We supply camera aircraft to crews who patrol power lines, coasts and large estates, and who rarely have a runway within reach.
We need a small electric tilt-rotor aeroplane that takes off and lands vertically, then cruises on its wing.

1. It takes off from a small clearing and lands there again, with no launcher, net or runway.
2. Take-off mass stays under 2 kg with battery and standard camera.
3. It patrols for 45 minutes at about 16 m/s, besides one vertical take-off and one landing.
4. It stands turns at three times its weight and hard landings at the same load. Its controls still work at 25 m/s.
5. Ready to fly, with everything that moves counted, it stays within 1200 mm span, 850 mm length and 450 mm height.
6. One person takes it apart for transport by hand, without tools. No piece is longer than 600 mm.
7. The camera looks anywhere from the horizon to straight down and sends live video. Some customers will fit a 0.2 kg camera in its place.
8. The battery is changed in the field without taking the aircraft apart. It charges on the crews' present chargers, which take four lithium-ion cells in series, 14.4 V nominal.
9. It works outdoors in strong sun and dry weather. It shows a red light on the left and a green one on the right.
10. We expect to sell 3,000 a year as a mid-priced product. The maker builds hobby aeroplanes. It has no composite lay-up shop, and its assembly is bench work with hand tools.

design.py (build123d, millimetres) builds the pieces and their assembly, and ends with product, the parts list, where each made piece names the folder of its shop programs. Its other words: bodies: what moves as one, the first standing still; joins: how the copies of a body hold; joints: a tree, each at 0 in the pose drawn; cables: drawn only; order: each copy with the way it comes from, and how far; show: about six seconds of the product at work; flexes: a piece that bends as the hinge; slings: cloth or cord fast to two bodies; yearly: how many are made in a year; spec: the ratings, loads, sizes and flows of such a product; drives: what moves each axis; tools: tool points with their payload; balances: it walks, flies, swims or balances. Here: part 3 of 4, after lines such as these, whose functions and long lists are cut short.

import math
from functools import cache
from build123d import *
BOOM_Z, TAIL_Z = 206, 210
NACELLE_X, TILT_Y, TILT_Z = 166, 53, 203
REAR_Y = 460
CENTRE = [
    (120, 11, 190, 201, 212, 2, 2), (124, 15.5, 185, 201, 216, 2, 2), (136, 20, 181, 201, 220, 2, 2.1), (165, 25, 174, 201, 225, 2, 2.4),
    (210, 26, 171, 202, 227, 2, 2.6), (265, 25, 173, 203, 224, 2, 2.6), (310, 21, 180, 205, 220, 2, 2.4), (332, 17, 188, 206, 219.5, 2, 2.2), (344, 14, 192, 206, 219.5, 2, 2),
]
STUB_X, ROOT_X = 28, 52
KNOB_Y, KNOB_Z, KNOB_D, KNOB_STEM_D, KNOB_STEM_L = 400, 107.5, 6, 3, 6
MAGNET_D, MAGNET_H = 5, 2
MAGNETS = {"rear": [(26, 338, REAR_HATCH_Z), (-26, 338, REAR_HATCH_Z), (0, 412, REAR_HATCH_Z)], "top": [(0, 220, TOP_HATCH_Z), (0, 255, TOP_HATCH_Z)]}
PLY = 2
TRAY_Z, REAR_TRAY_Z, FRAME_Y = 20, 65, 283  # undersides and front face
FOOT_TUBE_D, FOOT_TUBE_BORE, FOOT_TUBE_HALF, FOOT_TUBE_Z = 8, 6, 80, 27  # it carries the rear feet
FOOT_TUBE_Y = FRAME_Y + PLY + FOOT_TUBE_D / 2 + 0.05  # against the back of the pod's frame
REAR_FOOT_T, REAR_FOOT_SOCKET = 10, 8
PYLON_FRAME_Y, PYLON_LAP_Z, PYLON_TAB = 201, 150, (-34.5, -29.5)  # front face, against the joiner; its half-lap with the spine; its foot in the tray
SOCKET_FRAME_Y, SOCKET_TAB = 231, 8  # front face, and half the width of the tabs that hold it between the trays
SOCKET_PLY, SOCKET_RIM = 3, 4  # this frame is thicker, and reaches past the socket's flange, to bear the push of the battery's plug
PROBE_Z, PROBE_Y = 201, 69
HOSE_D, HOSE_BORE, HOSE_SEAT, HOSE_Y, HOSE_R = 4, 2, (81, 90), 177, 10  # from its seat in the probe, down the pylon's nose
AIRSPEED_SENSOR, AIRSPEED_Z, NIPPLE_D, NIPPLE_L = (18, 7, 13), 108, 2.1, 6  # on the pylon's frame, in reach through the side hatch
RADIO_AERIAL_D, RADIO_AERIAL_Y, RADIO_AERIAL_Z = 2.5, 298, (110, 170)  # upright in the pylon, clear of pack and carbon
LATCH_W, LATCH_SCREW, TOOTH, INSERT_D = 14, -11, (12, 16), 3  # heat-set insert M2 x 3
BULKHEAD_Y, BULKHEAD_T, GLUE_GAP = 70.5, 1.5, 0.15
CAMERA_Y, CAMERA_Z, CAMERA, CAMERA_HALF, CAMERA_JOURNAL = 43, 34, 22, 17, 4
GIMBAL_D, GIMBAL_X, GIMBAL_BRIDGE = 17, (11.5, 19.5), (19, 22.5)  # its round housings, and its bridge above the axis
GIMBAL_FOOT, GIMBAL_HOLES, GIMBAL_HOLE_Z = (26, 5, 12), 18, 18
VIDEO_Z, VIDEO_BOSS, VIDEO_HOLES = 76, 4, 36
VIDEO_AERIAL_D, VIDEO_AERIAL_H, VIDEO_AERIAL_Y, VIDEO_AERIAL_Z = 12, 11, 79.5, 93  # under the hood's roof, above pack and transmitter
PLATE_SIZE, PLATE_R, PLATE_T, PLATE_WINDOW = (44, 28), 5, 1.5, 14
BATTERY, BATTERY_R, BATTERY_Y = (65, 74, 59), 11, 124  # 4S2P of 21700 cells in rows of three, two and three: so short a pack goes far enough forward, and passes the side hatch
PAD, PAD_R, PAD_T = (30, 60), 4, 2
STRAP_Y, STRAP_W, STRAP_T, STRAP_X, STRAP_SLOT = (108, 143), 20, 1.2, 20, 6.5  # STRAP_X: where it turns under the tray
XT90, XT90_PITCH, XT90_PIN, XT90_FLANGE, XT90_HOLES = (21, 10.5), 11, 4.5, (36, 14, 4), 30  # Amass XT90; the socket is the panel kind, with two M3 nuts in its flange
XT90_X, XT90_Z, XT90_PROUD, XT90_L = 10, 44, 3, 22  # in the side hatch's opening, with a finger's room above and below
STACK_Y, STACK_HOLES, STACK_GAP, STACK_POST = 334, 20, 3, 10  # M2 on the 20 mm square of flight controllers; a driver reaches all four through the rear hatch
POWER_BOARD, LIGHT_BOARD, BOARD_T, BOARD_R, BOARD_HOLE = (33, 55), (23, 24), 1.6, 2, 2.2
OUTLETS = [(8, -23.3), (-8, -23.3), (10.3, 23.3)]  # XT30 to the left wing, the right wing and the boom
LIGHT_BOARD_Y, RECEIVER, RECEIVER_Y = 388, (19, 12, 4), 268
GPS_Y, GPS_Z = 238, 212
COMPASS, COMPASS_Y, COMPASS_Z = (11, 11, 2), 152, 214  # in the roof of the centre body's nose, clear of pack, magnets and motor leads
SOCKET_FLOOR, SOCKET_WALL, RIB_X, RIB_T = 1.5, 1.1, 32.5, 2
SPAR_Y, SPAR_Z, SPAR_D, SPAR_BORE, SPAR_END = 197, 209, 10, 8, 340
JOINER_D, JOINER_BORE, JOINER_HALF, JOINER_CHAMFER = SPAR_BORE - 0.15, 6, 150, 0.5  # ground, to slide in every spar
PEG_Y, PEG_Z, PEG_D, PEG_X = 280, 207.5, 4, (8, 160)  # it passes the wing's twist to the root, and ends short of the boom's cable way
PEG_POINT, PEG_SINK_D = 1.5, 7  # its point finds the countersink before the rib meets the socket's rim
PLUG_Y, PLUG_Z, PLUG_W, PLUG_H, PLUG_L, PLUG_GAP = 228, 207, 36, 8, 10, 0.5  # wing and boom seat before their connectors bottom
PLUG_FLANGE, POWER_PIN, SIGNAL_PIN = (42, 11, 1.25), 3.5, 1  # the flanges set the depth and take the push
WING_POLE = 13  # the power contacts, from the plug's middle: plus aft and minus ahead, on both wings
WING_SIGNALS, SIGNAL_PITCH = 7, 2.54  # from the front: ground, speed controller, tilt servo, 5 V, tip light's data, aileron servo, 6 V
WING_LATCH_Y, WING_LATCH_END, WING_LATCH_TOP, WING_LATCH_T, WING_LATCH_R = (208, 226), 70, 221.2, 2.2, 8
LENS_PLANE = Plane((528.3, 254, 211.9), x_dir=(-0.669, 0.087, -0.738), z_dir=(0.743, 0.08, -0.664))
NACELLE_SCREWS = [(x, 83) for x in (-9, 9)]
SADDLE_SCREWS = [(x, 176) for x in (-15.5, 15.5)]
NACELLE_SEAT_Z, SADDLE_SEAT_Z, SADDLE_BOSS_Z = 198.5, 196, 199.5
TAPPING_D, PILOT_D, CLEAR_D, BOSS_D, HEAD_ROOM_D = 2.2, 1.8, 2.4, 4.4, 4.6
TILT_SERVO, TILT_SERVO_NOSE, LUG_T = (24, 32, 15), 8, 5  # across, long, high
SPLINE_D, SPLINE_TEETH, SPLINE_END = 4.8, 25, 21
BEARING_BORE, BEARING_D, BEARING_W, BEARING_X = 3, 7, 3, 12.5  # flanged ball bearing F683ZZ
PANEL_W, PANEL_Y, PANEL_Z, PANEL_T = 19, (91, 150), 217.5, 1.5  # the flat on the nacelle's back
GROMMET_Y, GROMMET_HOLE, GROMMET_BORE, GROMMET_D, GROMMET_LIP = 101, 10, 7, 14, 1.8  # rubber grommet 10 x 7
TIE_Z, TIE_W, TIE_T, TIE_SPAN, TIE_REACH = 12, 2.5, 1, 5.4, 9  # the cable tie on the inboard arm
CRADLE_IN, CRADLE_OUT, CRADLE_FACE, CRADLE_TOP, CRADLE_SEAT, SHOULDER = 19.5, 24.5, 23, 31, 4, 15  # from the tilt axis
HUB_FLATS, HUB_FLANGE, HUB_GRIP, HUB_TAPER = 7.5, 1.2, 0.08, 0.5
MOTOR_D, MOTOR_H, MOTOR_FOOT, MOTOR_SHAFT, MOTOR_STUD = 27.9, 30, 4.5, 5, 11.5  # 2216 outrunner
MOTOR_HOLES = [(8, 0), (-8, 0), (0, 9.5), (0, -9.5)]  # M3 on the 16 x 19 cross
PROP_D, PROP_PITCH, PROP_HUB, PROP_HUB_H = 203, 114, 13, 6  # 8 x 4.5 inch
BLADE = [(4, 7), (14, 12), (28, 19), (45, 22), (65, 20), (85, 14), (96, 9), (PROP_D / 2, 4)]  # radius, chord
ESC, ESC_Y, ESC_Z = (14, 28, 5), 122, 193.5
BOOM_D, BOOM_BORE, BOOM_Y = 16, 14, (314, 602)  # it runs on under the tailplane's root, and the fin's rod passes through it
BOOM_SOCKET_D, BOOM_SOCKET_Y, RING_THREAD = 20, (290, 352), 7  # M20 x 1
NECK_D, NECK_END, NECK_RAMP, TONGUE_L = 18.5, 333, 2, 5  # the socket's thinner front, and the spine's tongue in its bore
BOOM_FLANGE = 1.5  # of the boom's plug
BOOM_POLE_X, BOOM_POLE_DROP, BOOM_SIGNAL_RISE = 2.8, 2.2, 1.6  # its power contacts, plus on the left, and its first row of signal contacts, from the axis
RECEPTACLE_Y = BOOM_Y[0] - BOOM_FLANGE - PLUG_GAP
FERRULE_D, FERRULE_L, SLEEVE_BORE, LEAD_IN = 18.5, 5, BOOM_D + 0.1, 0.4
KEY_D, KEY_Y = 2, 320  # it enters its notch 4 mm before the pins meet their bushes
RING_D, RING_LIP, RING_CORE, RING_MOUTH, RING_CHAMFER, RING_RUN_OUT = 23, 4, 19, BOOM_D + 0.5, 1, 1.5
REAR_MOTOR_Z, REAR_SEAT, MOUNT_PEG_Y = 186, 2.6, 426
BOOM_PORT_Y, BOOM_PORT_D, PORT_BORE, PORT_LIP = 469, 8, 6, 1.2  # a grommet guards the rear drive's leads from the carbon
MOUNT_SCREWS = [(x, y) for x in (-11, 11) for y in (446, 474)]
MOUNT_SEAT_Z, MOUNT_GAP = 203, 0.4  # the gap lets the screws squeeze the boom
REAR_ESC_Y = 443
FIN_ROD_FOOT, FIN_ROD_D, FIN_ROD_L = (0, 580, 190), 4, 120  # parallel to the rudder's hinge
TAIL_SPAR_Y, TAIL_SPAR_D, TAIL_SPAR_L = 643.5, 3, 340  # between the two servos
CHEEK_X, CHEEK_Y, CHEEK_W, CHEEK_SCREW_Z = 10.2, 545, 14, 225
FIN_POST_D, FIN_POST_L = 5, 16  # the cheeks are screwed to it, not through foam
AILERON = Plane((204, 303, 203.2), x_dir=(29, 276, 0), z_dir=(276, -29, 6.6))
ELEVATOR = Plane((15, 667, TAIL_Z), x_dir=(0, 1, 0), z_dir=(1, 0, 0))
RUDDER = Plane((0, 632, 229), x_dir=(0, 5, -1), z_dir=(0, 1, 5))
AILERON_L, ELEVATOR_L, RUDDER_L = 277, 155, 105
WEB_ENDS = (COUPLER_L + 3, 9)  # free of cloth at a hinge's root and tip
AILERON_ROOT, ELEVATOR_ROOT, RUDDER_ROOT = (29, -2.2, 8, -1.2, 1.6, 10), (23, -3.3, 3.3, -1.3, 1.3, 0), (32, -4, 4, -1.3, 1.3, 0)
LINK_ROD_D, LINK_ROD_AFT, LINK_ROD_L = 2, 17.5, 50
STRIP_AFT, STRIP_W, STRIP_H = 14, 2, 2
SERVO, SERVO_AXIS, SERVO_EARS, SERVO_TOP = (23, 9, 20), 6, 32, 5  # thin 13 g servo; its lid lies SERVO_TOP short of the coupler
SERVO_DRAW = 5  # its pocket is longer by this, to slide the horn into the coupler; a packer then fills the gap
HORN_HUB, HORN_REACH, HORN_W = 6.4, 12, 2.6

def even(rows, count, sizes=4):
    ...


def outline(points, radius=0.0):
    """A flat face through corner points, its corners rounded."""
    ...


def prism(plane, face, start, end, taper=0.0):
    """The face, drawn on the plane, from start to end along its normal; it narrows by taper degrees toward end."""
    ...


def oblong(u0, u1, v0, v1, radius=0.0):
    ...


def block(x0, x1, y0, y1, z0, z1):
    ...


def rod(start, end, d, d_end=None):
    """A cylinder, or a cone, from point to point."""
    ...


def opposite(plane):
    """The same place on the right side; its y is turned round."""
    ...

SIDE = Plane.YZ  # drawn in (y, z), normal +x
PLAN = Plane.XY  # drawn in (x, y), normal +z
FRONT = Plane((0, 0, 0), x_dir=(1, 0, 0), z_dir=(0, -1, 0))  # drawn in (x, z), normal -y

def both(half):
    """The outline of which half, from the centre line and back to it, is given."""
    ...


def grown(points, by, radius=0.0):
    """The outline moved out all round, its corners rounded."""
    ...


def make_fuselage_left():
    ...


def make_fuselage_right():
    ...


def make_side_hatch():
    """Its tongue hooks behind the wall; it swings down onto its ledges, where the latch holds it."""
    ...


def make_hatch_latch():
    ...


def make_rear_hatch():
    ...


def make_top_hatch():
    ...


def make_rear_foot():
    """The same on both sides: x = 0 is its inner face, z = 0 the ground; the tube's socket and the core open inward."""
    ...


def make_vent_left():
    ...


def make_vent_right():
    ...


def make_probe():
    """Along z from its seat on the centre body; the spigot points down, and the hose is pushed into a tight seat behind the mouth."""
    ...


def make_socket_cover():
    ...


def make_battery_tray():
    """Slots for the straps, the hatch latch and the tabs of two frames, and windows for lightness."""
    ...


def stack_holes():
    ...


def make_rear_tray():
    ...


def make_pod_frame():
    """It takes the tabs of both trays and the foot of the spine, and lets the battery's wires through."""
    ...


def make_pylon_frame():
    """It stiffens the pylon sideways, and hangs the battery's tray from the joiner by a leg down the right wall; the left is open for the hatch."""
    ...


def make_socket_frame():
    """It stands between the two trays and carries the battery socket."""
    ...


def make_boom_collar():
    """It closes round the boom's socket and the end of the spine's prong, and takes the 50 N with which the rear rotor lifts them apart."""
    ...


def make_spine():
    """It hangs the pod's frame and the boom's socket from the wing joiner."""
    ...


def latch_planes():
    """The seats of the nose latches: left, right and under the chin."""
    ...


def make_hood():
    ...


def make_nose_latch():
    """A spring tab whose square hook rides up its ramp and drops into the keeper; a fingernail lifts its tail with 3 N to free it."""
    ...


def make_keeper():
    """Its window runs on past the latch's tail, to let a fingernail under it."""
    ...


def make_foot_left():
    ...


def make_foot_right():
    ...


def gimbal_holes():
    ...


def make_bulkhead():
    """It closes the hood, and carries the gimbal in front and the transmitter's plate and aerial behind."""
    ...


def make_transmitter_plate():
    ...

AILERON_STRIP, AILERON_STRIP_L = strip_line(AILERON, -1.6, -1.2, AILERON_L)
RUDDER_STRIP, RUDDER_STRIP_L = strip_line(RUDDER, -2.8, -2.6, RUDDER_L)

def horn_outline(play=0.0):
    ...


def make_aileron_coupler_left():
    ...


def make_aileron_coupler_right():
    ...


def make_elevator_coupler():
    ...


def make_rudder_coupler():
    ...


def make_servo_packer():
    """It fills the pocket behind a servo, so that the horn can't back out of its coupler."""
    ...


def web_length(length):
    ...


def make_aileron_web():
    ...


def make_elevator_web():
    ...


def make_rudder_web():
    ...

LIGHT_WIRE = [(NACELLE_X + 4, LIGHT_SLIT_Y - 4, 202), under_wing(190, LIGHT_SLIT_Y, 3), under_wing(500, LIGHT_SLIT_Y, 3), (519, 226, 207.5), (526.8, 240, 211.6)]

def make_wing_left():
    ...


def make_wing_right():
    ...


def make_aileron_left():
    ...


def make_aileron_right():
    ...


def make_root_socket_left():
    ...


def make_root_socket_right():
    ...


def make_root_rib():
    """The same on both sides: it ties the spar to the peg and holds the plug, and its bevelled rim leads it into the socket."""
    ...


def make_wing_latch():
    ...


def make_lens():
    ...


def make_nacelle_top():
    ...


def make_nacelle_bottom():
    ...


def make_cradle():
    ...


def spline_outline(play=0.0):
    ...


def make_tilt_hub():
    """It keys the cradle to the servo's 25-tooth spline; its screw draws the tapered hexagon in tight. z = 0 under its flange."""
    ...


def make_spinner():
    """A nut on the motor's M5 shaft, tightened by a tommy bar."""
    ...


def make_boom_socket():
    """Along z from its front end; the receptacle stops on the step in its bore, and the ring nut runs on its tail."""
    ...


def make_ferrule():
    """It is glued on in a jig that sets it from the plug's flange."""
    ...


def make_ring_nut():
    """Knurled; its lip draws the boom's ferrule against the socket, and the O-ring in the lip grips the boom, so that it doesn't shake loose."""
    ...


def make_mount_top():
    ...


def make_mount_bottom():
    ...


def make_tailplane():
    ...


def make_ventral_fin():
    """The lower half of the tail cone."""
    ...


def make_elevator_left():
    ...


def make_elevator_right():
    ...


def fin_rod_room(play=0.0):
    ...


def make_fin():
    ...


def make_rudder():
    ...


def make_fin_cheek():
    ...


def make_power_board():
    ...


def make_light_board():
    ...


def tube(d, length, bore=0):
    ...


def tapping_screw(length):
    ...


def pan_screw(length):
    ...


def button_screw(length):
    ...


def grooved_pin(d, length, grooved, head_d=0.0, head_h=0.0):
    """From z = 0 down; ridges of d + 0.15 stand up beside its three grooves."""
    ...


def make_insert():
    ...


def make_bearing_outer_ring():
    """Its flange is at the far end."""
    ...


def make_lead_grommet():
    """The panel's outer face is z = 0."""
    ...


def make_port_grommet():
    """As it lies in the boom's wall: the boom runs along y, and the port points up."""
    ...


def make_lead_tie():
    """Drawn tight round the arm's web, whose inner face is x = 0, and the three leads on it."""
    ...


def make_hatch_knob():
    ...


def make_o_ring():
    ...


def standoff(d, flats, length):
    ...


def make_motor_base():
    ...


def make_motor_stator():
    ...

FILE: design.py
def make_motor_bell():
    with BuildPart() as bell:
        with BuildSketch(Plane.XY.offset(MOTOR_FOOT + 0.6)):
            Circle(MOTOR_D / 2)
            Circle(12.8, mode=Mode.SUBTRACT)
        extrude(amount=MOTOR_H - MOTOR_FOOT - 3.1)
        with BuildSketch(Plane.XY.offset(MOTOR_FOOT + 3)):
            with PolarLocations(12.15, 14):
                Rectangle(1.7, 4.2)
        extrude(amount=16)  # fourteen magnets
        with BuildSketch(Plane.XY.offset(MOTOR_H - 2.5)):
            Circle(MOTOR_D / 2)
            with PolarLocations(9.3, 6):
                RectangleRounded(5, 6, 1.2, mode=Mode.SUBTRACT)
        extrude(amount=1.7)
        chamfer(bell.edges().group_by(Axis.Z)[-1].sort_by(SortBy.LENGTH)[-1], 0.9)
        add([rod((0, 0, 0.5), (0, 0, MOTOR_H), 4), rod((0, 0, MOTOR_H - 3.4), (0, 0, MOTOR_H), 12), rod((0, 0, MOTOR_H), (0, 0, MOTOR_H + MOTOR_STUD), MOTOR_SHAFT)])
    return bell.part


def propeller_blade(way):
    """The blade along +x or -x, twisted to the pitch; its shank flattens into the hub."""
    sections = []
    for radius, chord in even(BLADE, 12, 1):
        angle = min(math.degrees(math.atan(PROP_PITCH / (2 * math.pi * radius))), 12 + radius * 0.6)
        thick, middle = 0.45 + 1.2 * (1 - radius / BLADE[-1][0]) ** 2, Vector(radius, 0, PROP_HUB_H / 2 + 1.5 * min((radius - BLADE[0][0]) / 30, 1))
        lens = [[Vector(0, chord / 2 * u, face * thick * v) for u, v in ((-1, 0), (-0.5, 0.75), (0.1, 1), (0.6, 0.8), (1, 0))] for face in (1, -1)]
        sections.append(Wire([Edge.make_spline([(middle + p.rotate(Axis.X, angle)).rotate(Axis.Z, 90 - 90 * way) for p in face], parameters=list(range(5))) for face in lens]))
    return Solid.make_loft(sections)


@cache
def make_propeller_ccw():
    with BuildPart() as propeller:
        Cylinder(PROP_HUB / 2, PROP_HUB_H, align=(Align.CENTER, Align.CENTER, Align.MIN))
        add([propeller_blade(1), propeller_blade(-1)])
        Hole(MOTOR_SHAFT / 2 + 0.05)
    return propeller.part


def make_propeller_cw():
    return make_propeller_ccw().mirror(Plane.XZ)


def make_tilt_servo_case():
    """The output's axis is x; the shells' front screws pass through its lug."""
    wide, long, high = TILT_SERVO
    back = long - TILT_SERVO_NOSE
    with BuildPart() as case:
        with BuildSketch(SIDE):
            add(oblong(-TILT_SERVO_NOSE, back, -high / 2, high / 2, 2))
        extrude(amount=wide / 2 - 0.4, both=True)
        with BuildSketch():
            add(oblong(-wide / 2 + 0.4, wide / 2 - 0.4, back - 1, back + 9, 1))
            add(oblong(-4, 4, back, back + 10), mode=Mode.SUBTRACT)
            with Locations(*[(x, y - TILT_Y) for x, y in NACELLE_SCREWS]):
                Circle(CLEAR_D / 2, mode=Mode.SUBTRACT)
        extrude(amount=LUG_T / 2, both=True)
        add(rod((0, 0, 0), (BEARING_X + BEARING_W - 0.1, 0, 0), BEARING_D))
        add([rod((8, 0, 0), (20, 0, 0), SPLINE_D + 0.1), rod((8, 0, 0), (10.1, 0, 0), 10.2)], mode=Mode.SUBTRACT)
    return case.part


def make_tilt_servo_output():
    with BuildPart() as output:
        add([rod((8.05, 0, 0), (10.05, 0, 0), 10), rod((10, 0, 0), (17.5, 0, 0), SPLINE_D), prism(SIDE, spline_outline(), 17.5, SPLINE_END)])  # last gear, shaft, spline
        add(rod((SPLINE_END - 4.5, 0, 0), (SPLINE_END, 0, 0), 2), mode=Mode.SUBTRACT)
    return output.part


def make_servo_case():
    """In its hinge's coordinates."""
    long, thick, high = SERVO
    middle = SERVO_AXIS - long / 2
    with BuildPart() as case:
        with BuildSketch(Plane.XY.offset(-SERVO_TOP)):
            with Locations((middle, 0)):
                RectangleRounded(long, thick, 0.8)
        extrude(amount=-high)
        with BuildSketch(Plane.XY.offset(-SERVO_TOP - 5)):
            with Locations((middle, 0)):
                RectangleRounded(SERVO_EARS, thick, 0.8)
                with GridLocations(28, 0, 2, 1):
                    Circle(1, mode=Mode.SUBTRACT)
        extrude(amount=-2)
        for z in (-SERVO_TOP - 9, -SERVO_TOP - high + 3):  # seams of lid and floor
            with BuildSketch(Plane.XY.offset(z)):
                with Locations((middle, 0)):
                    Rectangle(long + 1, thick + 1)
                    Rectangle(long - 0.8, thick - 0.8, mode=Mode.SUBTRACT)
            extrude(amount=0.5, mode=Mode.SUBTRACT)
        add(rod((0, 0, -SERVO_TOP), (0, 0, -2), thick - 0.4))
        add(rod((0, 0, -9), (0, 0, 0), 4.1), mode=Mode.SUBTRACT)
    return case.part


def make_servo_output():
    with BuildPart() as output:
        add([rod((0, 0, -8.9), (0, 0, 0), 4), rod((0, 0, -1.8), (0, 0, 4), HORN_HUB), prism(PLAN, horn_outline(), 1, 4)])
    return output.part


def sleeved_board(wide, long, high):
    with BuildPart() as unit:
        with BuildSketch(Plane.XZ):
            with Locations((0, high / 2)):
                RectangleRounded(wide, high, high * 0.3)
        extrude(amount=long / 2, both=True)
    return unit.part


def battery_section(by=0.0):
    wide, _, high = BATTERY
    return oblong(-wide / 2 - by, wide / 2 + by, -by, high + by, BATTERY_R + by)


def make_battery():
    with BuildPart() as pack:
        with BuildSketch(Plane.XZ):
            add(battery_section())
        extrude(amount=BATTERY[1] / 2, both=True)
        fillet([edge for face in pack.faces().filter_by(Axis.Y) for edge in face.edges()], 2)
    return pack.part

def make_strap():
    """Round the pack, and from its lower corners through the tray's slots."""
    wide, _, high = BATTERY
    under = -PLY - PAD_T
    corners = both([(STRAP_X, under), (wide / 2, under + 9.6), (wide / 2, high)])
    with BuildPart() as strap:
        for by, mode in ((STRAP_T, Mode.ADD), (0, Mode.SUBTRACT)):
            loop = grown(corners, by) if by else outline(corners)
            add(prism(FRONT, loop.fillet_2d(BATTERY_R + by, loop.vertices().sort_by(Axis.Y)[2:]), -STRAP_W / 2, STRAP_W / 2), mode=mode)
    return strap.part


def make_battery_pad():
    with BuildPart() as pad:
        with BuildSketch():
            RectangleRounded(*PAD, PAD_R)
        extrude(amount=PAD_T)
    return pad.part


def connector(face, length, contacts, male, flange=None):
    """A moulded body from z = -length to its mating face at z = 0, with pins or bushes (x, y, d) 5 long."""
    with BuildPart() as part:
        add([prism(PLAN, face, -length, 0), *([flange] if flange else [])])
        for x, y, d in contacts:
            add(rod((x, y, 0), (x, y, 5 if male else -5.2), d), mode=Mode.ADD if male else Mode.SUBTRACT)
    return part.part


def wing_connector(male):
    """Two power contacts, and a row of signal contacts between them."""
    wide, high, thick = PLUG_FLANGE
    contacts = [(x, 0, POWER_PIN) for x in (-WING_POLE, WING_POLE)] + [((k - (WING_SIGNALS - 1) / 2) * SIGNAL_PITCH, 0, SIGNAL_PIN) for k in range(WING_SIGNALS)]
    return connector(oblong(-PLUG_W / 2, PLUG_W / 2, -PLUG_H / 2, PLUG_H / 2, 1), PLUG_L, contacts, male, prism(PLAN, oblong(-wide / 2, wide / 2, -high / 2, high / 2, 2), -thick, 0))


def boom_connector(male):
    """Its contacts fit one way round only, and none lies behind the spine's tongue; the plug's flange stops on the boom's end."""
    half = [(BOOM_POLE_X, BOOM_POLE_DROP, POWER_PIN), (1.8, -BOOM_SIGNAL_RISE, SIGNAL_PIN), (4.3, -BOOM_SIGNAL_RISE, SIGNAL_PIN), (2.4, -4.1, SIGNAL_PIN)]
    contacts = [(side * x, y, d) for side in (1, -1) for x, y, d in half]
    flange = rod((0, 0, -BOOM_FLANGE), (0, 0, 0), BOOM_D - 0.1) if male else None
    return connector(Face(Wire.make_circle((BOOM_BORE if male else BOOM_D) / 2 - 0.02)), PLUG_L, contacts, male, flange) - block(-1.2, 1.2, -9, -5.8, -11, 1)


def xt90(male):
    """The socket's flange lies behind its frame, and has a nut on each side."""
    (wide, high), (flange_w, flange_h, flange_t) = XT90, XT90_FLANGE
    seat = -XT90_PROUD - SOCKET_PLY
    nuts = [rod((x, 0, 0), (x, 0, -XT90_L), 3) for x in (-XT90_HOLES / 2, XT90_HOLES / 2)]
    flange = prism(PLAN, oblong(-flange_w / 2, flange_w / 2, -flange_h / 2, flange_h / 2, 3), seat - flange_t, seat) - nuts if male else None
    return connector(oblong(-wide / 2, wide / 2, -high / 2, high / 2, 2), XT90_L, [(x, 0, XT90_PIN) for x in (-XT90_PITCH / 2, XT90_PITCH / 2)], male, flange)


def make_boom():
    """Along z from its plug end: a notch with a lead-in for the key, holes for the mount's peg and the fin's rod, and a port for the rear drive's leads."""
    at = lambda y: y - BOOM_Y[0]
    with BuildPart() as boom:
        add(tube(BOOM_D, at(BOOM_Y[1]), BOOM_BORE))
        add(prism(Plane.XZ, both([(2, -1), (1.08, 1.5), (1.08, at(KEY_Y) + 2)]), 5, 10), mode=Mode.SUBTRACT)
        add(rod((0, 0, at(MOUNT_PEG_Y)), (0, 10, at(MOUNT_PEG_Y)), 3.1), mode=Mode.SUBTRACT)
        add(rod((0, 0, at(BOOM_PORT_Y)), (0, -10, at(BOOM_PORT_Y)), BOOM_PORT_D), mode=Mode.SUBTRACT)
        add(aft(BOOM_Y[0], BOOM_Z).inverse() * fin_rod_room(0.1), mode=Mode.SUBTRACT)
    return boom.part


def make_camera():
    """The moving part of the gimbal: it turns about x, and looks along -y."""
    with BuildPart() as camera:
        Box(CAMERA, CAMERA, CAMERA)
        fillet(camera.edges(), 3)
        add([rod((-CAMERA_HALF, 0, 0), (CAMERA_HALF, 0, 0), CAMERA_JOURNAL), rod((0, 0, 0), (0, -16, 0), 12), rod((0, -16, 0), (0, -22, 0), 15)])
        add(rod((0, -20.5, 0), (0, -23, 0), 9, 13), mode=Mode.SUBTRACT)
    return camera.part


def make_gimbal():
    """The fixed part, about the camera's axis: the housings of motor and idler hang from a bridge, whose foot takes two M2 screws."""
    (inner, outer), (low, high), (wide, thick, tall) = GIMBAL_X, GIMBAL_BRIDGE, GIMBAL_FOOT
    back = BULKHEAD_Y - CAMERA_Y
    with BuildPart() as gimbal:
        add([rod((side * inner, 0, 0), (side * outer, 0, 0), GIMBAL_D) for side in (1, -1)])
        chamfer(gimbal.edges().filter_by(GeomType.CIRCLE), 0.8)
        with BuildSketch(Plane.XZ):
            for less, top, radius, mode in ((1.5, high, 6, Mode.ADD), (4.5, low, 3, Mode.SUBTRACT)):
                add(oblong(less - outer, outer - less, -20, top, radius), mode=mode)
            add(oblong(-outer, outer, -20, 0), mode=Mode.SUBTRACT)
        extrude(amount=5, both=True)
        add([block(-7, 7, 0, back, low, high), prism(FRONT, oblong(-wide / 2, wide / 2, GIMBAL_HOLE_Z - tall / 2, GIMBAL_HOLE_Z + tall / 2, 3), thick - back, -back)])
        add(rod((-CAMERA_HALF - 0.1, 0, 0), (CAMERA_HALF + 0.1, 0, 0), CAMERA_JOURNAL + 0.1), mode=Mode.SUBTRACT)
        add([rod((x, back, GIMBAL_HOLE_Z), (x, back - thick, GIMBAL_HOLE_Z), 2) for x, _ in gimbal_holes()], mode=Mode.SUBTRACT)
    return gimbal.part


def make_video_aerial():
    with BuildPart() as aerial:
        add(tube(VIDEO_AERIAL_D, VIDEO_AERIAL_H))
        fillet(aerial.edges().filter_by(GeomType.CIRCLE), 1.5)
    return aerial.part


def make_airspeed_sensor():
    """Its back is y = 0; the hose goes on the nipple, and its second port is open to the vented bay."""
    wide, deep, high = AIRSPEED_SENSOR
    with BuildPart() as sensor:
        add(prism(FRONT, oblong(-wide / 2, wide / 2, -high / 2, high / 2, 1), 0, deep))
        for x, long in ((0, NIPPLE_L), (5, 2)):
            add(rod((x, -deep, 0), (x, -deep - long, 0), NIPPLE_D))
            add(rod((x, -deep / 2, 0), (x, -deep - long, 0), 1), mode=Mode.SUBTRACT)
    return sensor.part


def make_pitot_hose():
    """From the probe aft, down the pylon's nose, and aft again onto the sensor's nipple."""
    end = PYLON_FRAME_Y - AIRSPEED_SENSOR[1] - 0.5
    with BuildPart() as hose:
        with BuildLine() as path:
            FilletPolyline((0, HOSE_SEAT[0], PROBE_Z), (0, HOSE_Y, PROBE_Z), (0, HOSE_Y, AIRSPEED_Z), (0, end, AIRSPEED_Z), radius=HOSE_R)
        with BuildSketch(Plane((0, HOSE_SEAT[0], PROBE_Z), z_dir=(0, 1, 0))):
            Circle(HOSE_D / 2)
            Circle(HOSE_BORE / 2, mode=Mode.SUBTRACT)
        sweep(path=path.wire())
    return hose.part


def make_transmitter():
    with BuildPart() as unit:
        with BuildSketch():
            RectangleRounded(27, 27, 3)
            with GridLocations(STACK_HOLES, STACK_HOLES, 2, 2):
                Circle(1, mode=Mode.SUBTRACT)
        extrude(amount=7)
        with BuildSketch(Plane.XY.offset(7)):
            with GridLocations(3, 0, 5, 1):
                Rectangle(1.6, 28)
        extrude(amount=-2.5, mode=Mode.SUBTRACT)  # cooling fins
    return unit.part


def make_flight_controller():
    with BuildPart() as unit:
        with BuildSketch():
            RectangleRounded(POWER_BOARD[0], 34, 2)
            with GridLocations(STACK_HOLES, STACK_HOLES, 2, 2):
                Circle(1.1, mode=Mode.SUBTRACT)
        extrude(amount=BOARD_T)
        top = BOARD_T
        add([block(-5, 5, -5, 5, top, top + 1.4), block(-2, 2, 7, 10, top, top + 1), block(-6, 6, -16.5, -12.5, top, top + 3), block(-6, 6, 12.5, 16.5, top, top + 3)])  # processor, inertial sensor, sockets
        for side in (1, -1):
            add(block(side * 13.4, side * 16, -14, 14, top, top + 2.5))
            with Locations((side * 14.7, 0, top + 3.5)):
                with GridLocations(0, 2.54, 1, 11):
                    Box(0.64, 0.64, 3)  # pulse outputs
    return unit.part


def make_satellite_receiver():
    with BuildPart() as unit:
        with BuildSketch():
            RectangleRounded(19, 19, 1)
        extrude(amount=2)
        with BuildSketch(Plane.XY.offset(2)):
            RectangleRounded(16, 16, 2)
        extrude(amount=4)  # patch aerial
    return unit.part


def make_light_strip():
    with BuildPart() as strip:
        with BuildSketch():
            RectangleRounded(6, 26, 1)
        extrude(amount=0.8)
        with Locations((0, 0, 1.6)):
            with GridLocations(0, 8, 1, 3):
                Box(3.5, 3.5, 1.6)
    return strip.part


def make_spar():
    """Its outer end is plugged, to keep the foam out."""
    with BuildPart() as spar:
        add(tube(SPAR_D, SPAR_END - RIB_X))
        add(tube(SPAR_BORE, SPAR_END - RIB_X - 3), mode=Mode.SUBTRACT)
    return spar.part


def make_joiner():
    with BuildPart() as joiner:
        add(tube(JOINER_D, 2 * JOINER_HALF))
        chamfer(joiner.edges().filter_by(GeomType.CIRCLE), JOINER_CHAMFER)
        add(tube(JOINER_BORE, 2 * JOINER_HALF), mode=Mode.SUBTRACT)
    return joiner.part


def make_wing_peg():
    """Along z from its point."""
    with BuildPart() as peg:
        add([rod((0, 0, 0), (0, 0, PEG_POINT), 1, PEG_D), rod((0, 0, PEG_POINT), (0, 0, PEG_X[1] - PEG_X[0]), PEG_D)])
    return peg.part


def carbon_strip(length):
    return block(-STRIP_W / 2, STRIP_W / 2, -STRIP_H / 2, STRIP_H / 2, 0, length)


# ---------------------------------------------------------------- where the copies stand


def along(at, way):
    """Stands a piece's z along a direction."""
    return Plane(at, z_dir=way).location


def aft(y, z):
    """z points aft and -y up."""
    return Location((0, y, z), (-90, 0, 0))


def spanwise(x, y, z, way):
    """z points along the span and x aft."""
    return Plane((x, y, z), x_dir=(0, 1, 0), z_dir=(way, 0, 0)).location


SIDES = (1, -1)  # left, right
AILERONS, ELEVATORS = (AILERON, opposite(AILERON)), (ELEVATOR, opposite(ELEVATOR))
TILTS = [Location((side * NACELLE_X, TILT_Y, TILT_Z), (0, 0, 90 - side * 90)) for side in SIDES]  # +x is outboard
TILT_SERVOS = [Location((side * NACELLE_X, TILT_Y, TILT_Z), (0, 90 - side * 90, 0)) for side in SIDES]
MOTORS = [*(tilt * Pos(0, 0, CRADLE_TOP) for tilt in TILTS), Location((0, REAR_Y, REAR_MOTOR_Z), (180, 0, 0))]
BLADES = [motor * Location((0, 0, MOTOR_H), (0, 0, angle)) for motor, angle in zip(MOTORS, (25, 65, 115))]
SERVOS = [(AILERONS[0], AILERON_ROOT[5]), (AILERONS[1], -AILERON_ROOT[5]), (ELEVATOR, 0), (RUDDER, 0)]
WEB = lambda hinge, length: hinge.location * Location((0, 0, WEB_ENDS[0] + web_length(length) / 2), (90, 0, 90))
DOWN = (180, 0, 0)
TRAY_TOP, REAR_TRAY_TOP = TRAY_Z + PLY, REAR_TRAY_Z + PLY
POWER_Z = REAR_TRAY_TOP + STACK_GAP
POWER_TOP = POWER_Z + BOARD_T
CONTROLLER_Z = POWER_TOP + STACK_POST
PLATE_Y = BULKHEAD_Y + BULKHEAD_T + VIDEO_BOSS
PLATE = aft(PLATE_Y, VIDEO_Z)
PLUG_X = STUB_X + SOCKET_FLOOR + PLUG_FLANGE[2]
XT90_Y = SOCKET_FRAME_Y - XT90_PROUD
PACKERS = [(AILERONS[0], -1, 1), (AILERONS[1], -1, -1), (ELEVATOR, -11, 0)]
CONTROLLER_FRONT, CONTROLLER_BACK, SOCKETS_Z, PINS_Z = STACK_Y - 16, STACK_Y + 16, CONTROLLER_Z + 3, CONTROLLER_Z + 6.6


if __name__ == "__main__":
    nacelle_top, nacelle_bottom, cradle, hub, spinner = make_nacelle_top(), make_nacelle_bottom(), make_cradle(), make_tilt_hub(), make_spinner()
    motor_base, motor_stator, motor_bell = make_motor_base(), make_motor_stator(), make_motor_bell()
    servo_case, servo_output, tilt_case, tilt_output = make_servo_case(), make_servo_output(), make_tilt_servo_case(), make_tilt_servo_output()
    rib, wing_latch, lens, nose_latch, keeper, cheek = make_root_rib(), make_wing_latch(), make_lens(), make_nose_latch(), make_keeper(), make_fin_cheek()
    elevator_coupler, aileron_web, elevator_web, esc, light = make_elevator_coupler(), make_aileron_web(), make_elevator_web(), sleeved_board(*ESC), make_light_strip()
    magnet, m3x8, m3x6 = tube(MAGNET_D, MAGNET_H), button_screw(8), button_screw(6)
    long_screw, middle_screw, m2x4, m2x6, m2x10 = tapping_screw(13), tapping_screw(9.5), pan_screw(4), pan_screw(6), pan_screw(10)
    square = [(x * STACK_HOLES / 2, y * STACK_HOLES / 2) for x in SIDES for y in SIDES]
    magnet_places = [*MAGNETS["rear"], *MAGNETS["top"]]
    assembly = Compound(children=[
        Location() * make_fuselage_right(),  # Fuselage right-1
        Location() * make_fuselage_left(),  # Fuselage left-1
        Location() * make_side_hatch(),  # Side hatch-1
        Location() * make_hatch_latch(),  # Hatch latch-1
        Location() * make_rear_hatch(),  # Rear hatch-1
        Pos(0, KNOB_Y, KNOB_Z) * make_hatch_knob(),  # Hatch knob-1
        Location() * make_top_hatch(),  # Top hatch-1
        *[Pos(x, y, z - MAGNET_H) * magnet for x, y, z in magnet_places],  # Magnet
        *[Pos(x, y, z) * magnet for x, y, z in magnet_places],  # Magnet
        Location() * make_vent_left(),  # Vent left-1
        Location() * make_vent_right(),  # Vent right-1
        along((0, CENTRE[0][0], PROBE_Z), (0, -1, 0)) * make_probe(),  # Probe-1
        Location() * make_pitot_hose(),  # Pitot hose-1
        Pos(0, PYLON_FRAME_Y, AIRSPEED_Z) * make_airspeed_sensor(),  # Airspeed sensor-1
        spanwise(-FOOT_TUBE_HALF, FOOT_TUBE_Y, FOOT_TUBE_Z, 1) * tube(FOOT_TUBE_D, 2 * FOOT_TUBE_HALF, FOOT_TUBE_BORE),  # Foot tube-1
        *[Location((side * (FOOT_TUBE_HALF - REAR_FOOT_SOCKET), FOOT_TUBE_Y, 0), (0, 0, 90 - side * 90)) * make_rear_foot() for side in SIDES],  # Rear foot
        Location() * make_socket_cover(),  # Socket cover-1
        Location() * make_battery_tray(),  # Battery tray-1
        Location() * make_rear_tray(),  # Rear tray-1
        Location() * make_pod_frame(),  # Pod frame-1
        Location() * make_spine(),  # Spine-1
        Location() * make_pylon_frame(),  # Pylon frame-1
        Location() * make_socket_frame(),  # Socket frame-1
        Location() * make_boom_collar(),  # Boom collar-1
        Pos(0, BATTERY_Y, TRAY_TOP) * make_battery_pad(),  # Battery pad-1
        Pos(0, BATTERY_Y, TRAY_TOP + PAD_T) * make_battery(),  # Battery-1
        *[Pos(0, y, TRAY_TOP + PAD_T) * make_strap() for y in STRAP_Y],  # Battery strap
        Pos(XT90_X, 0, 0) * aft(XT90_Y, XT90_Z) * xt90(False),  # Battery plug-1
        Location((XT90_X, XT90_Y, XT90_Z), (90, 0, 0)) * xt90(True),  # Battery socket-1
        *[along((XT90_X + side * XT90_HOLES / 2, SOCKET_FRAME_Y, XT90_Z), (0, -1, 0)) * m3x8 for side in SIDES],  # Socket screw
        Pos(0, STACK_Y, POWER_Z) * make_power_board(),  # Power board-1
        Pos(0, STACK_Y, CONTROLLER_Z) * make_flight_controller(),  # Flight controller-1
        *[Pos(x, y, REAR_TRAY_TOP) * tube(4, STACK_GAP, 2.2) for x, y in stack_holes()],  # Spacer
        *[Pos(x, y, POWER_TOP) * standoff(2, 4, STACK_POST) for x, y in stack_holes()],  # Standoff
        *[Location((x, y, REAR_TRAY_Z), DOWN) * m2x10 for x, y in stack_holes()],  # Stack screw
        *[Pos(x, y, CONTROLLER_Z + BOARD_T) * m2x6 for x, y in stack_holes()],  # Controller screw
        Pos(0, LIGHT_BOARD_Y, REAR_TRAY_TOP) * make_light_board(),  # Light board-1
        Pos(0, RECEIVER_Y, REAR_TRAY_TOP) * sleeved_board(*RECEIVER),  # Radio receiver-1
        Pos(0, RADIO_AERIAL_Y, RADIO_AERIAL_Z[0]) * tube(RADIO_AERIAL_D, RADIO_AERIAL_Z[1] - RADIO_AERIAL_Z[0]),  # Radio aerial-1
        Pos(0, GPS_Y, GPS_Z) * make_satellite_receiver(),  # Satellite receiver-1
        Pos(0, COMPASS_Y, COMPASS_Z) * sleeved_board(*COMPASS),  # Compass-1
        Location() * make_hood(),  # Hood-1
        Location() * make_bulkhead(),  # Bulkhead-1
        Location() * make_foot_left(),  # Foot left-1
        Location() * make_foot_right(),  # Foot right-1
        *[plane.location * nose_latch for plane in latch_planes()],  # Nose latch
        *[plane.location * keeper for plane in latch_planes()],  # Keeper
        *[plane.location * Pos(LATCH_SCREW, 0, 0) * make_insert() for plane in latch_planes()],  # Latch insert
        *[plane.location * Pos(LATCH_SCREW, 0, 1.6) * m2x4 for plane in latch_planes()],  # Latch screw
        Pos(0, CAMERA_Y, CAMERA_Z) * make_camera(),  # Camera-1
        Pos(0, CAMERA_Y, CAMERA_Z) * make_gimbal(),  # Gimbal-1
        *[along((x, BULKHEAD_Y + BULKHEAD_T, z), (0, 1, 0)) * m2x6 for x, z in gimbal_holes()],  # Camera screw
        Pos(0, VIDEO_AERIAL_Y, VIDEO_AERIAL_Z) * make_video_aerial(),  # Video aerial-1
        PLATE * make_transmitter_plate(),  # Transmitter plate-1
        PLATE * Pos(0, 0, PLATE_T) * make_transmitter(),  # Video transmitter-1
        *[PLATE * Location((x, y, 0), DOWN) * m2x4 for x, y in square],  # Transmitter screw
        *[PLATE * Pos(side * VIDEO_HOLES / 2, 0, PLATE_T) * tapping_screw(6.5) for side in SIDES],  # Plate screw
        Location() * make_root_socket_left(),  # Root socket left-1
        Location() * make_root_socket_right(),  # Root socket right-1
        *[spanwise(side * PLUG_X, PLUG_Y, PLUG_Z, side) * wing_connector(False) for side in SIDES],  # Wing socket
        *[spanwise(side * (PLUG_X + PLUG_GAP), PLUG_Y, PLUG_Z, -side) * wing_connector(True) for side in SIDES],  # Wing plug
        Location() * make_wing_left(),  # Wing left-1
        Location() * make_wing_right(),  # Wing right-1
        *[Pos(shift, 0, 0) * rib for shift in (0, -2 * RIB_X - RIB_T)],  # Root rib
        *[Location((0, sum(WING_LATCH_Y) / 2, 0), (0, 0, 90 - side * 90)) * wing_latch for side in SIDES],  # Wing latch
        *[spanwise(side * RIB_X, SPAR_Y, SPAR_Z, side) * make_spar() for side in SIDES],  # Spar
        spanwise(-JOINER_HALF, SPAR_Y, SPAR_Z, 1) * make_joiner(),  # Joiner-1
        *[spanwise(side * PEG_X[0], PEG_Y, PEG_Z, side) * make_wing_peg() for side in SIDES],  # Wing peg
        LENS_PLANE.location * lens,  # Red lens-1
        opposite(LENS_PLANE).location * lens,  # Green lens-1
        LENS_PLANE.location * light,  # Red light-1
        opposite(LENS_PLANE).location * light,  # Green light-1
        Location() * make_aileron_left(),  # Aileron left-1
        Location() * make_aileron_right(),  # Aileron right-1
        AILERONS[0].location * make_aileron_coupler_left(),  # Aileron coupler left-1
        AILERONS[1].location * make_aileron_coupler_right(),  # Aileron coupler right-1
        *[plane.location * carbon_strip(AILERON_STRIP_L) for plane in (AILERON_STRIP, opposite(AILERON_STRIP))],  # Aileron strip
        *[WEB(hinge, AILERON_L) * aileron_web for hinge in AILERONS],  # Aileron web
        *[hinge.location * servo_case for hinge, _ in SERVOS],  # Servo case
        *[hinge.location * Rot(0, 0, angle) * servo_output for hinge, angle in SERVOS],  # Servo output
        *[hinge.location * Pos(x, y, -SERVO_TOP - SERVO[2] - SERVO_DRAW) * make_servo_packer() for hinge, x, y in PACKERS],  # Servo packer
        *[Pos(side * NACELLE_X, 0, 0) * nacelle_top for side in SIDES],  # Nacelle top
        *[Pos(side * NACELLE_X, 0, 0) * nacelle_bottom for side in SIDES],  # Nacelle bottom
        *[Pos(side * NACELLE_X, GROMMET_Y, PANEL_Z) * make_lead_grommet() for side in SIDES],  # Lead grommet
        *[Location((side * NACELLE_X + x, y, z), DOWN) * long_screw for side in SIDES for places, z in ((NACELLE_SCREWS, NACELLE_SEAT_Z), (SADDLE_SCREWS, SADDLE_SEAT_Z)) for x, y in places],  # Nacelle screw
        *[place * tilt_case for place in TILT_SERVOS],  # Tilt servo case
        *[place * tilt_output for place in TILT_SERVOS],  # Tilt servo output
        *[tilt * along((-BEARING_X, 0, 0), (-1, 0, 0)) * make_bearing_outer_ring() for tilt in TILTS],  # Bearing outer ring
        *[tilt * along((-BEARING_X, 0, 0), (-1, 0, 0)) * tube(4.3, BEARING_W, BEARING_BORE) for tilt in TILTS],  # Bearing inner ring
        *[tilt * along((-CRADLE_FACE, 0, 0), (-1, 0, 0)) * grooved_pin(BEARING_BORE, 10, 3.4, 5.2, 1.8) for tilt in TILTS],  # Tilt pin
        *[tilt * cradle for tilt in TILTS],  # Cradle
        *[tilt * Pos(0.3 - CRADLE_IN, 0, TIE_Z) * make_lead_tie() for tilt in TILTS],  # Lead tie
        *[place * spanwise(CRADLE_FACE, 0, 0, 1) * hub for place in TILT_SERVOS],  # Tilt hub
        *[tilt * along((CRADLE_FACE + HUB_FLANGE, 0, 0), (1, 0, 0)) * m2x6 for tilt in TILTS],  # Hub screw
        *[place * motor_base for place in MOTORS],  # Motor base
        *[place * motor_stator for place in MOTORS],  # Motor stator
        *[place * motor_bell for place in MOTORS],  # Motor bell
        *[place * Location((x, y, -CRADLE_SEAT), DOWN) * m3x8 for place in MOTORS[:2] for x, y in MOTOR_HOLES],  # Motor screw
        *[MOTORS[2] * Location((x, y, -REAR_SEAT), DOWN) * m3x6 for x, y in MOTOR_HOLES],  # Rear motor screw
        BLADES[0] * make_propeller_ccw(),  # Propeller CCW-1
        BLADES[1] * make_propeller_cw(),  # Propeller CW-1
        BLADES[2] * Location((0, 0, PROP_HUB_H), DOWN) * make_propeller_cw(),  # Propeller CW-2
        *[place * Pos(0, 0, PROP_HUB_H) * spinner for place in BLADES[::2]],  # Spinner
        BLADES[1] * Pos(0, 0, PROP_HUB_H) * spinner,  # Left-hand spinner-1
        *[Pos(side * NACELLE_X, ESC_Y, ESC_Z) * esc for side in SIDES],  # Speed controller
        Pos(0, REAR_ESC_Y, BOOM_Z + BOOM_D / 2) * esc,  # Speed controller-3
        aft(BOOM_SOCKET_Y[0], BOOM_Z) * make_boom_socket(),  # Boom socket-1
        Pos(0, KEY_Y, BOOM_Z + NECK_D / 2) * grooved_pin(KEY_D, 3, 2.5, 3.5, 1.2),  # Boom key-1
        aft(RECEPTACLE_Y, BOOM_Z) * boom_connector(False),  # Boom receptacle-1
        aft(RECEPTACLE_Y + PLUG_GAP, BOOM_Z) * Rot(0, 180, 0) * boom_connector(True),  # Boom plug-1
        aft(BOOM_Y[0], BOOM_Z) * make_boom(),  # Boom-1
        Pos(0, BOOM_PORT_Y, BOOM_Z) * make_port_grommet(),  # Port grommet-1
        aft(BOOM_SOCKET_Y[1], BOOM_Z) * make_ferrule(),  # Ferrule-1
        aft(BOOM_SOCKET_Y[1] - RING_THREAD, BOOM_Z) * make_ring_nut(),  # Ring nut-1
        aft(BOOM_SOCKET_Y[1] + FERRULE_L + RING_LIP / 2, BOOM_Z) * make_o_ring(),  # Nut ring-1
        Location() * make_mount_top(),  # Mount top-1
        Location() * make_mount_bottom(),  # Mount bottom-1
        *[Location((x, y, MOUNT_SEAT_Z), DOWN) * middle_screw for x, y in MOUNT_SCREWS],  # Mount screw
        Location() * make_tailplane(),  # Tailplane-1
        spanwise(-TAIL_SPAR_L / 2, TAIL_SPAR_Y, TAIL_Z, 1) * tube(TAIL_SPAR_D, TAIL_SPAR_L),  # Tailplane spar-1
        Location() * make_ventral_fin(),  # Ventral fin-1
        Location() * make_elevator_left(),  # Elevator left-1
        Location() * make_elevator_right(),  # Elevator right-1
        *[hinge.location * elevator_coupler for hinge in ELEVATORS],  # Elevator coupler
        *[WEB(hinge, ELEVATOR_L) * elevator_web for hinge in ELEVATORS],  # Elevator web
        spanwise(-LINK_ROD_L / 2, ELEVATOR.origin.Y + LINK_ROD_AFT, TAIL_Z, 1) * tube(LINK_ROD_D, LINK_ROD_L),  # Link rod-1
        Location() * make_fin(),  # Fin-1
        along(FIN_ROD_FOOT, RUDDER.z_dir) * tube(FIN_ROD_D, FIN_ROD_L),  # Fin rod-1
        Location() * make_rudder(),  # Rudder-1
        RUDDER.location * make_rudder_coupler(),  # Rudder coupler-1
        RUDDER_STRIP.location * carbon_strip(RUDDER_STRIP_L),  # Rudder strip-1
        WEB(RUDDER, RUDDER_L) * make_rudder_web(),  # Rudder web-1
        *[Location((0, CHEEK_Y, 0), (0, 0, 90 - side * 90)) * cheek for side in SIDES],  # Fin cheek
        spanwise(-FIN_POST_L / 2, CHEEK_Y, CHEEK_SCREW_Z, 1) * tube(FIN_POST_D, FIN_POST_L, 3),  # Fin post-1
        *[along((side * CHEEK_X, CHEEK_Y, CHEEK_SCREW_Z), (side, 0, 0)) * m3x6 for side in SIDES],  # Fin screw
    ])


# ---------------------------------------------------------------- the product
CORE_D, SERVO_CORES, LIGHT_CORES = 0.8, ("brown", "red", "orange"), ("black", "red", "yellow")
POWER_D, BATTERY_LEAD_D, LOOM_D, COAX_D = 2.6, 4.4, 3.2, 1.1  # 1.3 and 3.3 square mm in silicone; a loom has seven cores of 0.2
EPP, DARK, BLACK, CARBON = "#c9c9cc plastic", "#333336 plastic", "#1c1c1e plastic", "#202022 plastic"


def made(material, finish, *names, **more):
    return {name: {"folder": name.lower().replace(" ", "_"), "material": material, "finish": finish, **more} for name in names}


def unit(name, material, finish, grams, **more):
    return {"bought": name, "material": material, "finish": finish, "grams": grams, **more}


def carbon(name, area, length):
    return unit(name, "carbon fibre", CARBON, round(area * length * 0.00155, 1))


def thread(d, pitch, start, end, male=False):
    return {"male": male, "d": d, "pitch": pitch, "from": list(start), "to": list(end)}


def copies(name, *numbers):
    return [f"{name}-{n}" for n in numbers]


def put(names, way=None, travel=30, **more):
    return {"put": [names] if isinstance(names, str) else names, **({"from": list(way), "travel": travel} if way else {}), **more}


def headings(points):
    return [(after - before).normalized() for before, after in zip([points[0], *points], [*points[1:], points[-1]])]


def lead(d, finish, *points):
    """A cable through points; a point is on the frame unless a body's name stands before it."""
    bodies, points = zip(*[(p[0], Vector(p[1])) if isinstance(p, tuple) and isinstance(p[0], str) else ("frame", Vector(p)) for p in points])
    return {"d": d, "finish": finish, "through": [[on, list(p), list(way)] for on, p, way in zip(bodies, points, headings(points))]}


def ribbon(colours, points):
    """The three cores of a servo's or a light's lead, one above the other."""
    return [lead(CORE_D, f"{colour} plastic", *[Vector(p) + (0, 0, (k - 1) * CORE_D) for p in points]) for k, colour in enumerate(colours)]


def strands(points, across, places):
    """Lines that follow the bends untwisted, each at a place (toward `across`, square to it) beside the points."""
    across, lines = Vector(across), [[] for _ in places]
    for point, way in zip(points, headings(points)):
        across = (across - way * across.dot(way)).normalized()
        for line, (u, v) in zip(lines, places):
            line.append(point + across * u + way.cross(across) * v)
    return lines

def twin(d, points, across=(1, 0, 0), starts=((), ()), ends=((), ())):
    """Plus and minus side by side; plus starts toward `across`. starts, ends: the points by which each parts from the other to its own contact."""
    lines = strands([Vector(p) for p in points], across, [(d / 2, 0), (-d / 2, 0)])
    return [lead(d, f"{colour} rubber", *start, *line, *end) for colour, start, line, end in zip(("red", "black"), starts, lines, ends)]


def phase_leads(side, word):
    """From a motor down the cradle's inboard arm to the tie, then in a free bight to the nacelle's grommet: the tie is so near the tilt axis that the bight only sways, and nothing slides."""
    on_cradle = [(0.6 - MOTOR_D / 2, 0, CRADLE_TOP + 2.2), (-19, 0, 32.6), (-25, 0, 27.5), (-26.8, 0, 19), (-25.2, 0, TIE_Z)]
    y, z, esc = GROMMET_Y - TILT_Y, PANEL_Z - TILT_Z, ESC_Y - ESC[1] / 2 - TILT_Y
    on_frame = [(-27.8, 1, 4), (-28, 9, -3), (-26, 22, 1), (-21, 32, 13), (-13, 41, 24), (-4, y - 1, 25), (0, y, z + 2), (0, y, z - 5), (0, y + 1, -1), (0, esc, ESC_Z + 2.5 - TILT_Z)]
    points = [Vector(side * (NACELLE_X + u), TILT_Y + v, TILT_Z + w) for u, v, w in on_cradle + on_frame]
    triangle = [tuple(Vector(POWER_D / math.sqrt(3), 0).rotate(Axis.Z, 120 * k))[:2] for k in range(3)]
    return [lead(POWER_D, "black rubber", *[(f"cradle {word}", p) for p in line[: len(on_cradle)]], *line[len(on_cradle) :]) for line in strands(points, (0, 0, 1), triangle)]


def taut(points):
    """The points with two more on each stretch, which keep a lead straight in its slit."""
    points = [Vector(p) for p in points]
    return [tuple(p) for a, b in zip(points, points[1:]) for p in (a, a + (b - a).normalized() * 4, b - (b - a).normalized() * 4)] + [tuple(points[-1])]


def on_side(side, points):
    return [(side * x, y, z) for x, y, z in points]


def on_power_board(at):
    return at[0], STACK_Y + at[1]


def port_bend(radius):
    """A half turn up through the boom's port, and forward to the speed controller."""
    return [(0, BOOM_PORT_Y - 8 + radius * math.sin(math.radians(angle)), 211 - radius * math.cos(math.radians(angle))) for angle in range(0, 181, 45)]


def side_leads(side):
    """From the boards up the pylon to a wing socket, and from the wing plug to all that the wing carries."""
    n, word = NACELLE_X, "left" if side > 0 else "right"
    socket, plug, esc_back = PLUG_X - PLUG_L, PLUG_X + PLUG_GAP + PLUG_L, ESC_Y + ESC[1] / 2
    plus, minus = PLUG_Y + WING_POLE, PLUG_Y - WING_POLE
    up_pylon = [(*on_power_board(OUTLETS[0]), POWER_TOP), (8, 310, 80), (9, 300, 88), (9, 280, 90), (6, 235, 95), (3.7, 215, 116), (3.7, 215, 150)]
    to_socket = [
        [(3.7, 220, 166), (3.9, 220, 184), (7.5, 222, 191.5), (9.8, 230, 195.5), (10.5, 237, 200), (14.5, 240.3, 205), (socket, plus, PLUG_Z)],
        [(3.7, 212.5, 166), (3.7, 213.5, 192), (7, 214.5, 203), (14, minus, 206.7), (socket, minus, PLUG_Z)],
    ]
    from_plug = [[(plug, plus, PLUG_Z), (51, 239.5, 208.5), (63, 231, 210.5), (82, 218, 210.3)], [(plug, minus, PLUG_Z), (60, minus, 206.5)]]
    along_wing = [(100, 214.5, 207), (150, 214.5, 206.5), (n - 2.5, 212.5, 204.5), (n - 2.5, 205, 198.5), (n - 2.5, 192, 197.5), (n - 2.5, 160, 196.5), (n - 2.5, esc_back, ESC_Z + 2.5)]
    power = [
        twin(POWER_D, on_side(side, up_pylon), ends=[on_side(side, points) for points in to_socket]),
        twin(POWER_D, on_side(side, along_wing), (0, 0, 1), starts=[on_side(side, points) for points in from_plug]),
    ]
    looms = [
        (LOOM_D, [(14.7, STACK_Y - 8, PINS_Z), (14, 325, 97), (12, 315, 104), (8, 283, 97), (4, 243, 101), (4, 226, 120), (4, 226, 150), (4, 226, 190), (10, 227, 204), (socket, PLUG_Y, PLUG_Z)]),
        (1.4, [(plug, 224, PLUG_Z), (100, 221, 207), (152, 220, 206.5), (n + 1, 212, 203), (n + 2, 197, 198), (n + 2, 160, 196.5), (n + 2.5, esc_back, ESC_Z + 2.5)]),
    ]
    ribbons = [
        (SERVO_CORES, [
            (plug, 227, PLUG_Z), (100, 224, 207), (154, 222.5, 206.5), (n + 3.5, 213, 203), (n + 4.5, 197, 199.5), (n + 4, 150, 200.5), (n + 6, 122, 203), (n + 5, 94, 203), (n + 2.5, 87, 203),
            (n + 2, TILT_Y + TILT_SERVO[1] - TILT_SERVO_NOSE, TILT_Z),
        ]),
        (SERVO_CORES, [(plug, 233, PLUG_Z), (110, 232, 207), (140, 224, 205), (148, 224, 202.1), (151.8, 232, 202.1), (169.4, 292, 202.1), (171, 293.9, 202.1), (177.8, 294, 202.1)]),
        (LIGHT_CORES, [(plug, 230, PLUG_Z), (100, 227, 207), (155, 225, 205), (n + 2, 220.5, 201), *[(x, y, z - 1.3) for x, y, z in taut(LIGHT_WIRE[1:])], LENS_PLANE.from_local_coords((0, -13, 0.6))]),
        (LIGHT_CORES, [(7, LIGHT_BOARD_Y - 5, REAR_TRAY_TOP + BOARD_T + CORE_D), (8, 378, 79), (10, 364, 95), (13, 350, 101), (14.7, STACK_Y + 10, PINS_Z + CORE_D)]),
    ]
    return [
        *[core for pair in power for core in pair], *[lead(d, "white plastic", *on_side(side, points)) for d, points in looms],
        *[core for colours, points in ribbons for core in ribbon(colours, on_side(side, points))], *phase_leads(side, word),
    ]


def side_joins(k, word):
    wing, lamp = f"Wing {word}-1", "Red" if word == "left" else "Green"
    glued = [
        (f"Root socket {word}-1", f"Fuselage {word}-1"), (f"Wing socket-{k}", f"Root socket {word}-1"), (f"Vent {word}-1", f"Fuselage {word}-1"), (f"Keeper-{k}", f"Fuselage {word}-1"),
        (f"Foot {word}-1", "Hood-1"), (f"Rear foot-{k}", "Foot tube-1"), (f"Root rib-{k}", wing), (f"Wing plug-{k}", f"Root rib-{k}"), (f"Wing peg-{k}", wing), (f"Wing latch-{k}", wing),
        (f"Root rib-{k}", f"Spar-{k}"), (f"Root rib-{k}", f"Wing peg-{k}"), (f"Nacelle bottom-{k}", f"Spar-{k}"), (f"Servo packer-{k}", wing),
        (f"{lamp} lens-1", wing), (f"{lamp} light-1", wing), (f"Servo case-{k}", wing), (f"Aileron web-{k}", wing), (f"Aileron web-{k}", f"Aileron {word}-1"),
        (f"Aileron strip-{k}", f"Aileron {word}-1"), (f"Aileron coupler {word}-1", f"Aileron {word}-1"),
        (f"Nacelle bottom-{k}", wing), (f"Speed controller-{k}", f"Nacelle bottom-{k}"), (f"Elevator coupler-{k}", f"Elevator {word}-1"), (f"Elevator coupler-{k}", "Link rod-1"),
        (f"Elevator web-{k}", "Tailplane-1"), (f"Elevator web-{k}", f"Elevator {word}-1"), (f"Fin cheek-{k}", "Tailplane-1"),
        *[(board, f"Fuselage {word}-1") for board in ("Battery tray-1", "Rear tray-1", "Pod frame-1", "Pylon frame-1", "Spine-1", "Boom socket-1", "Socket cover-1", "Probe-1", "Joiner-1", "Compass-1", "Foot tube-1")],
    ]
    return [
        *[[a, b, "glue"] for a, b in glued], [wing, f"Spar-{k}", "overmould"], [f"Wing latch-{k}", f"Root socket {word}-1", "snap"], [f"Nose latch-{k}", f"Keeper-{k}", "snap"],
        [f"Tilt hub-{k}", f"Cradle-{k}", "press"], [f"Tilt pin-{k}", f"Cradle-{k}", "press"],
        [f"Lead grommet-{k}", f"Nacelle top-{k}", "snap"], [f"Lead tie-{k}", f"Cradle-{k}", "tie"],
        [f"Battery strap-{k}", "Battery-1", "tie"], [f"Battery strap-{k}", "Battery tray-1", "tie"],  # a strap closes by hook and loop
    ]


def put_servo(k, hinge, way):
    """Into its pocket, and then along the hinge until its horn is home in the coupler."""
    return put([f"Servo case-{k}", f"Servo output-{k}"], path=[list(hinge.z_dir * (0.5 - SERVO_DRAW)), list(Vector(way) * 30)])


def wing_steps(k, word):
    side, lamp = SIDES[k - 1], "Red" if word == "left" else "Green"
    outboard, inboard, up, down = (side, 0, 0), (-side, 0, 0), (0, 0, 1), (0, 0, -1)
    hinge, lens_way = AILERONS[k - 1], (side * LENS_PLANE.z_dir.X, LENS_PLANE.z_dir.Y, LENS_PLANE.z_dir.Z)
    screws = range(4 * k - 3, 4 * k + 1)
    return [
        {"group": f"aileron {word}", "steps": [
            put(f"Aileron {word}-1"), put(f"Aileron strip-{k}", down), put(f"Aileron coupler {word}-1", -hinge.z_dir), put(f"Aileron web-{k}", -hinge.x_dir),
        ]},
        {"group": f"nacelle {word}", "steps": [
            put(f"Nacelle bottom-{k}"), put([f"Tilt servo case-{k}", f"Tilt servo output-{k}"], up), put([f"Bearing outer ring-{k}", f"Bearing inner ring-{k}"], up), put(f"Speed controller-{k}", up),
        ]},
        {"group": f"nacelle top {word}", "steps": [put(f"Nacelle top-{k}"), put(f"Lead grommet-{k}", up)]},
        {"group": f"cradle {word}", "steps": [put(f"Cradle-{k}"), put([f"Motor base-{k}", f"Motor stator-{k}", f"Motor bell-{k}"], up), put(copies("Motor screw", *screws), down, 45)]},
        {"group": f"wing {word}", "steps": [
            put(f"Spar-{k}"), put(f"Wing {word}-1", outboard, 320), put(f"Root rib-{k}", inboard), put(f"Wing peg-{k}", inboard, 135), put(f"Wing plug-{k}", inboard), put(f"Wing latch-{k}", up),
            put(f"{lamp} light-1", lens_way), put(f"{lamp} lens-1", lens_way), put(f"@aileron {word}", hinge.x_dir, 45), put_servo(k, hinge, -hinge.y_dir * side),
            put(f"Servo packer-{k}", -hinge.y_dir * side), put(f"@nacelle {word}", down, 40), put(f"@nacelle top {word}", up, 40), put(copies("Nacelle screw", *screws), down),
            put(f"@cradle {word}", path=[[side * 2, 0, 0], [0, 0, 45]]), put(f"Tilt pin-{k}", inboard), put(f"Tilt hub-{k}", outboard), put(f"Hub screw-{k}", outboard),
            put(f"Lead tie-{k}", in_place="threaded"),
        ]},
        put(f"@wing {word}", outboard, 200),
    ]


# The right motor's stud and its spinner have a left-hand thread, so that every spinner tightens as it runs; all threads are listed alike
MOTOR = "brushless outrunner motor 2216, 1100 KV, 4S, 30 A, shaft M5, threaded against its turn (one left-hand in a set of three)"
TILT_SERVO_NAME = "hobby servo 26 g, metal case and gears, 6 V, 0.6 N m"
SERVO_NAME = "hobby servo thin wing 13 g, metal gears, 6 V, 0.25 N m"
CAMERA_NAME = "FPV camera with one-axis gimbal: brushless motor and driver, 12 V 3 W"
BEARING_NAME = "flanged ball bearing F683ZZ, 3 x 7 x 3"
UP, UNDER, LEFT, RIGHT, AHEAD, BEHIND = (0, 0, 1), (0, 0, -1), (1, 0, 0), (-1, 0, 0), (0, -1, 0), (0, 1, 0)
WORDS = list(enumerate(("left", "right"), 1))
POLES = [(XT90_X + XT90_PITCH / 2, "red rubber"), (XT90_X - XT90_PITCH / 2, "black rubber")]
BOOM_LEADS_Y = RECEPTACLE_Y + PLUG_GAP + PLUG_L
BOOM_POLE_Z, BOOM_SIGNAL_Z = BOOM_Z - BOOM_POLE_DROP, BOOM_Z + BOOM_SIGNAL_RISE
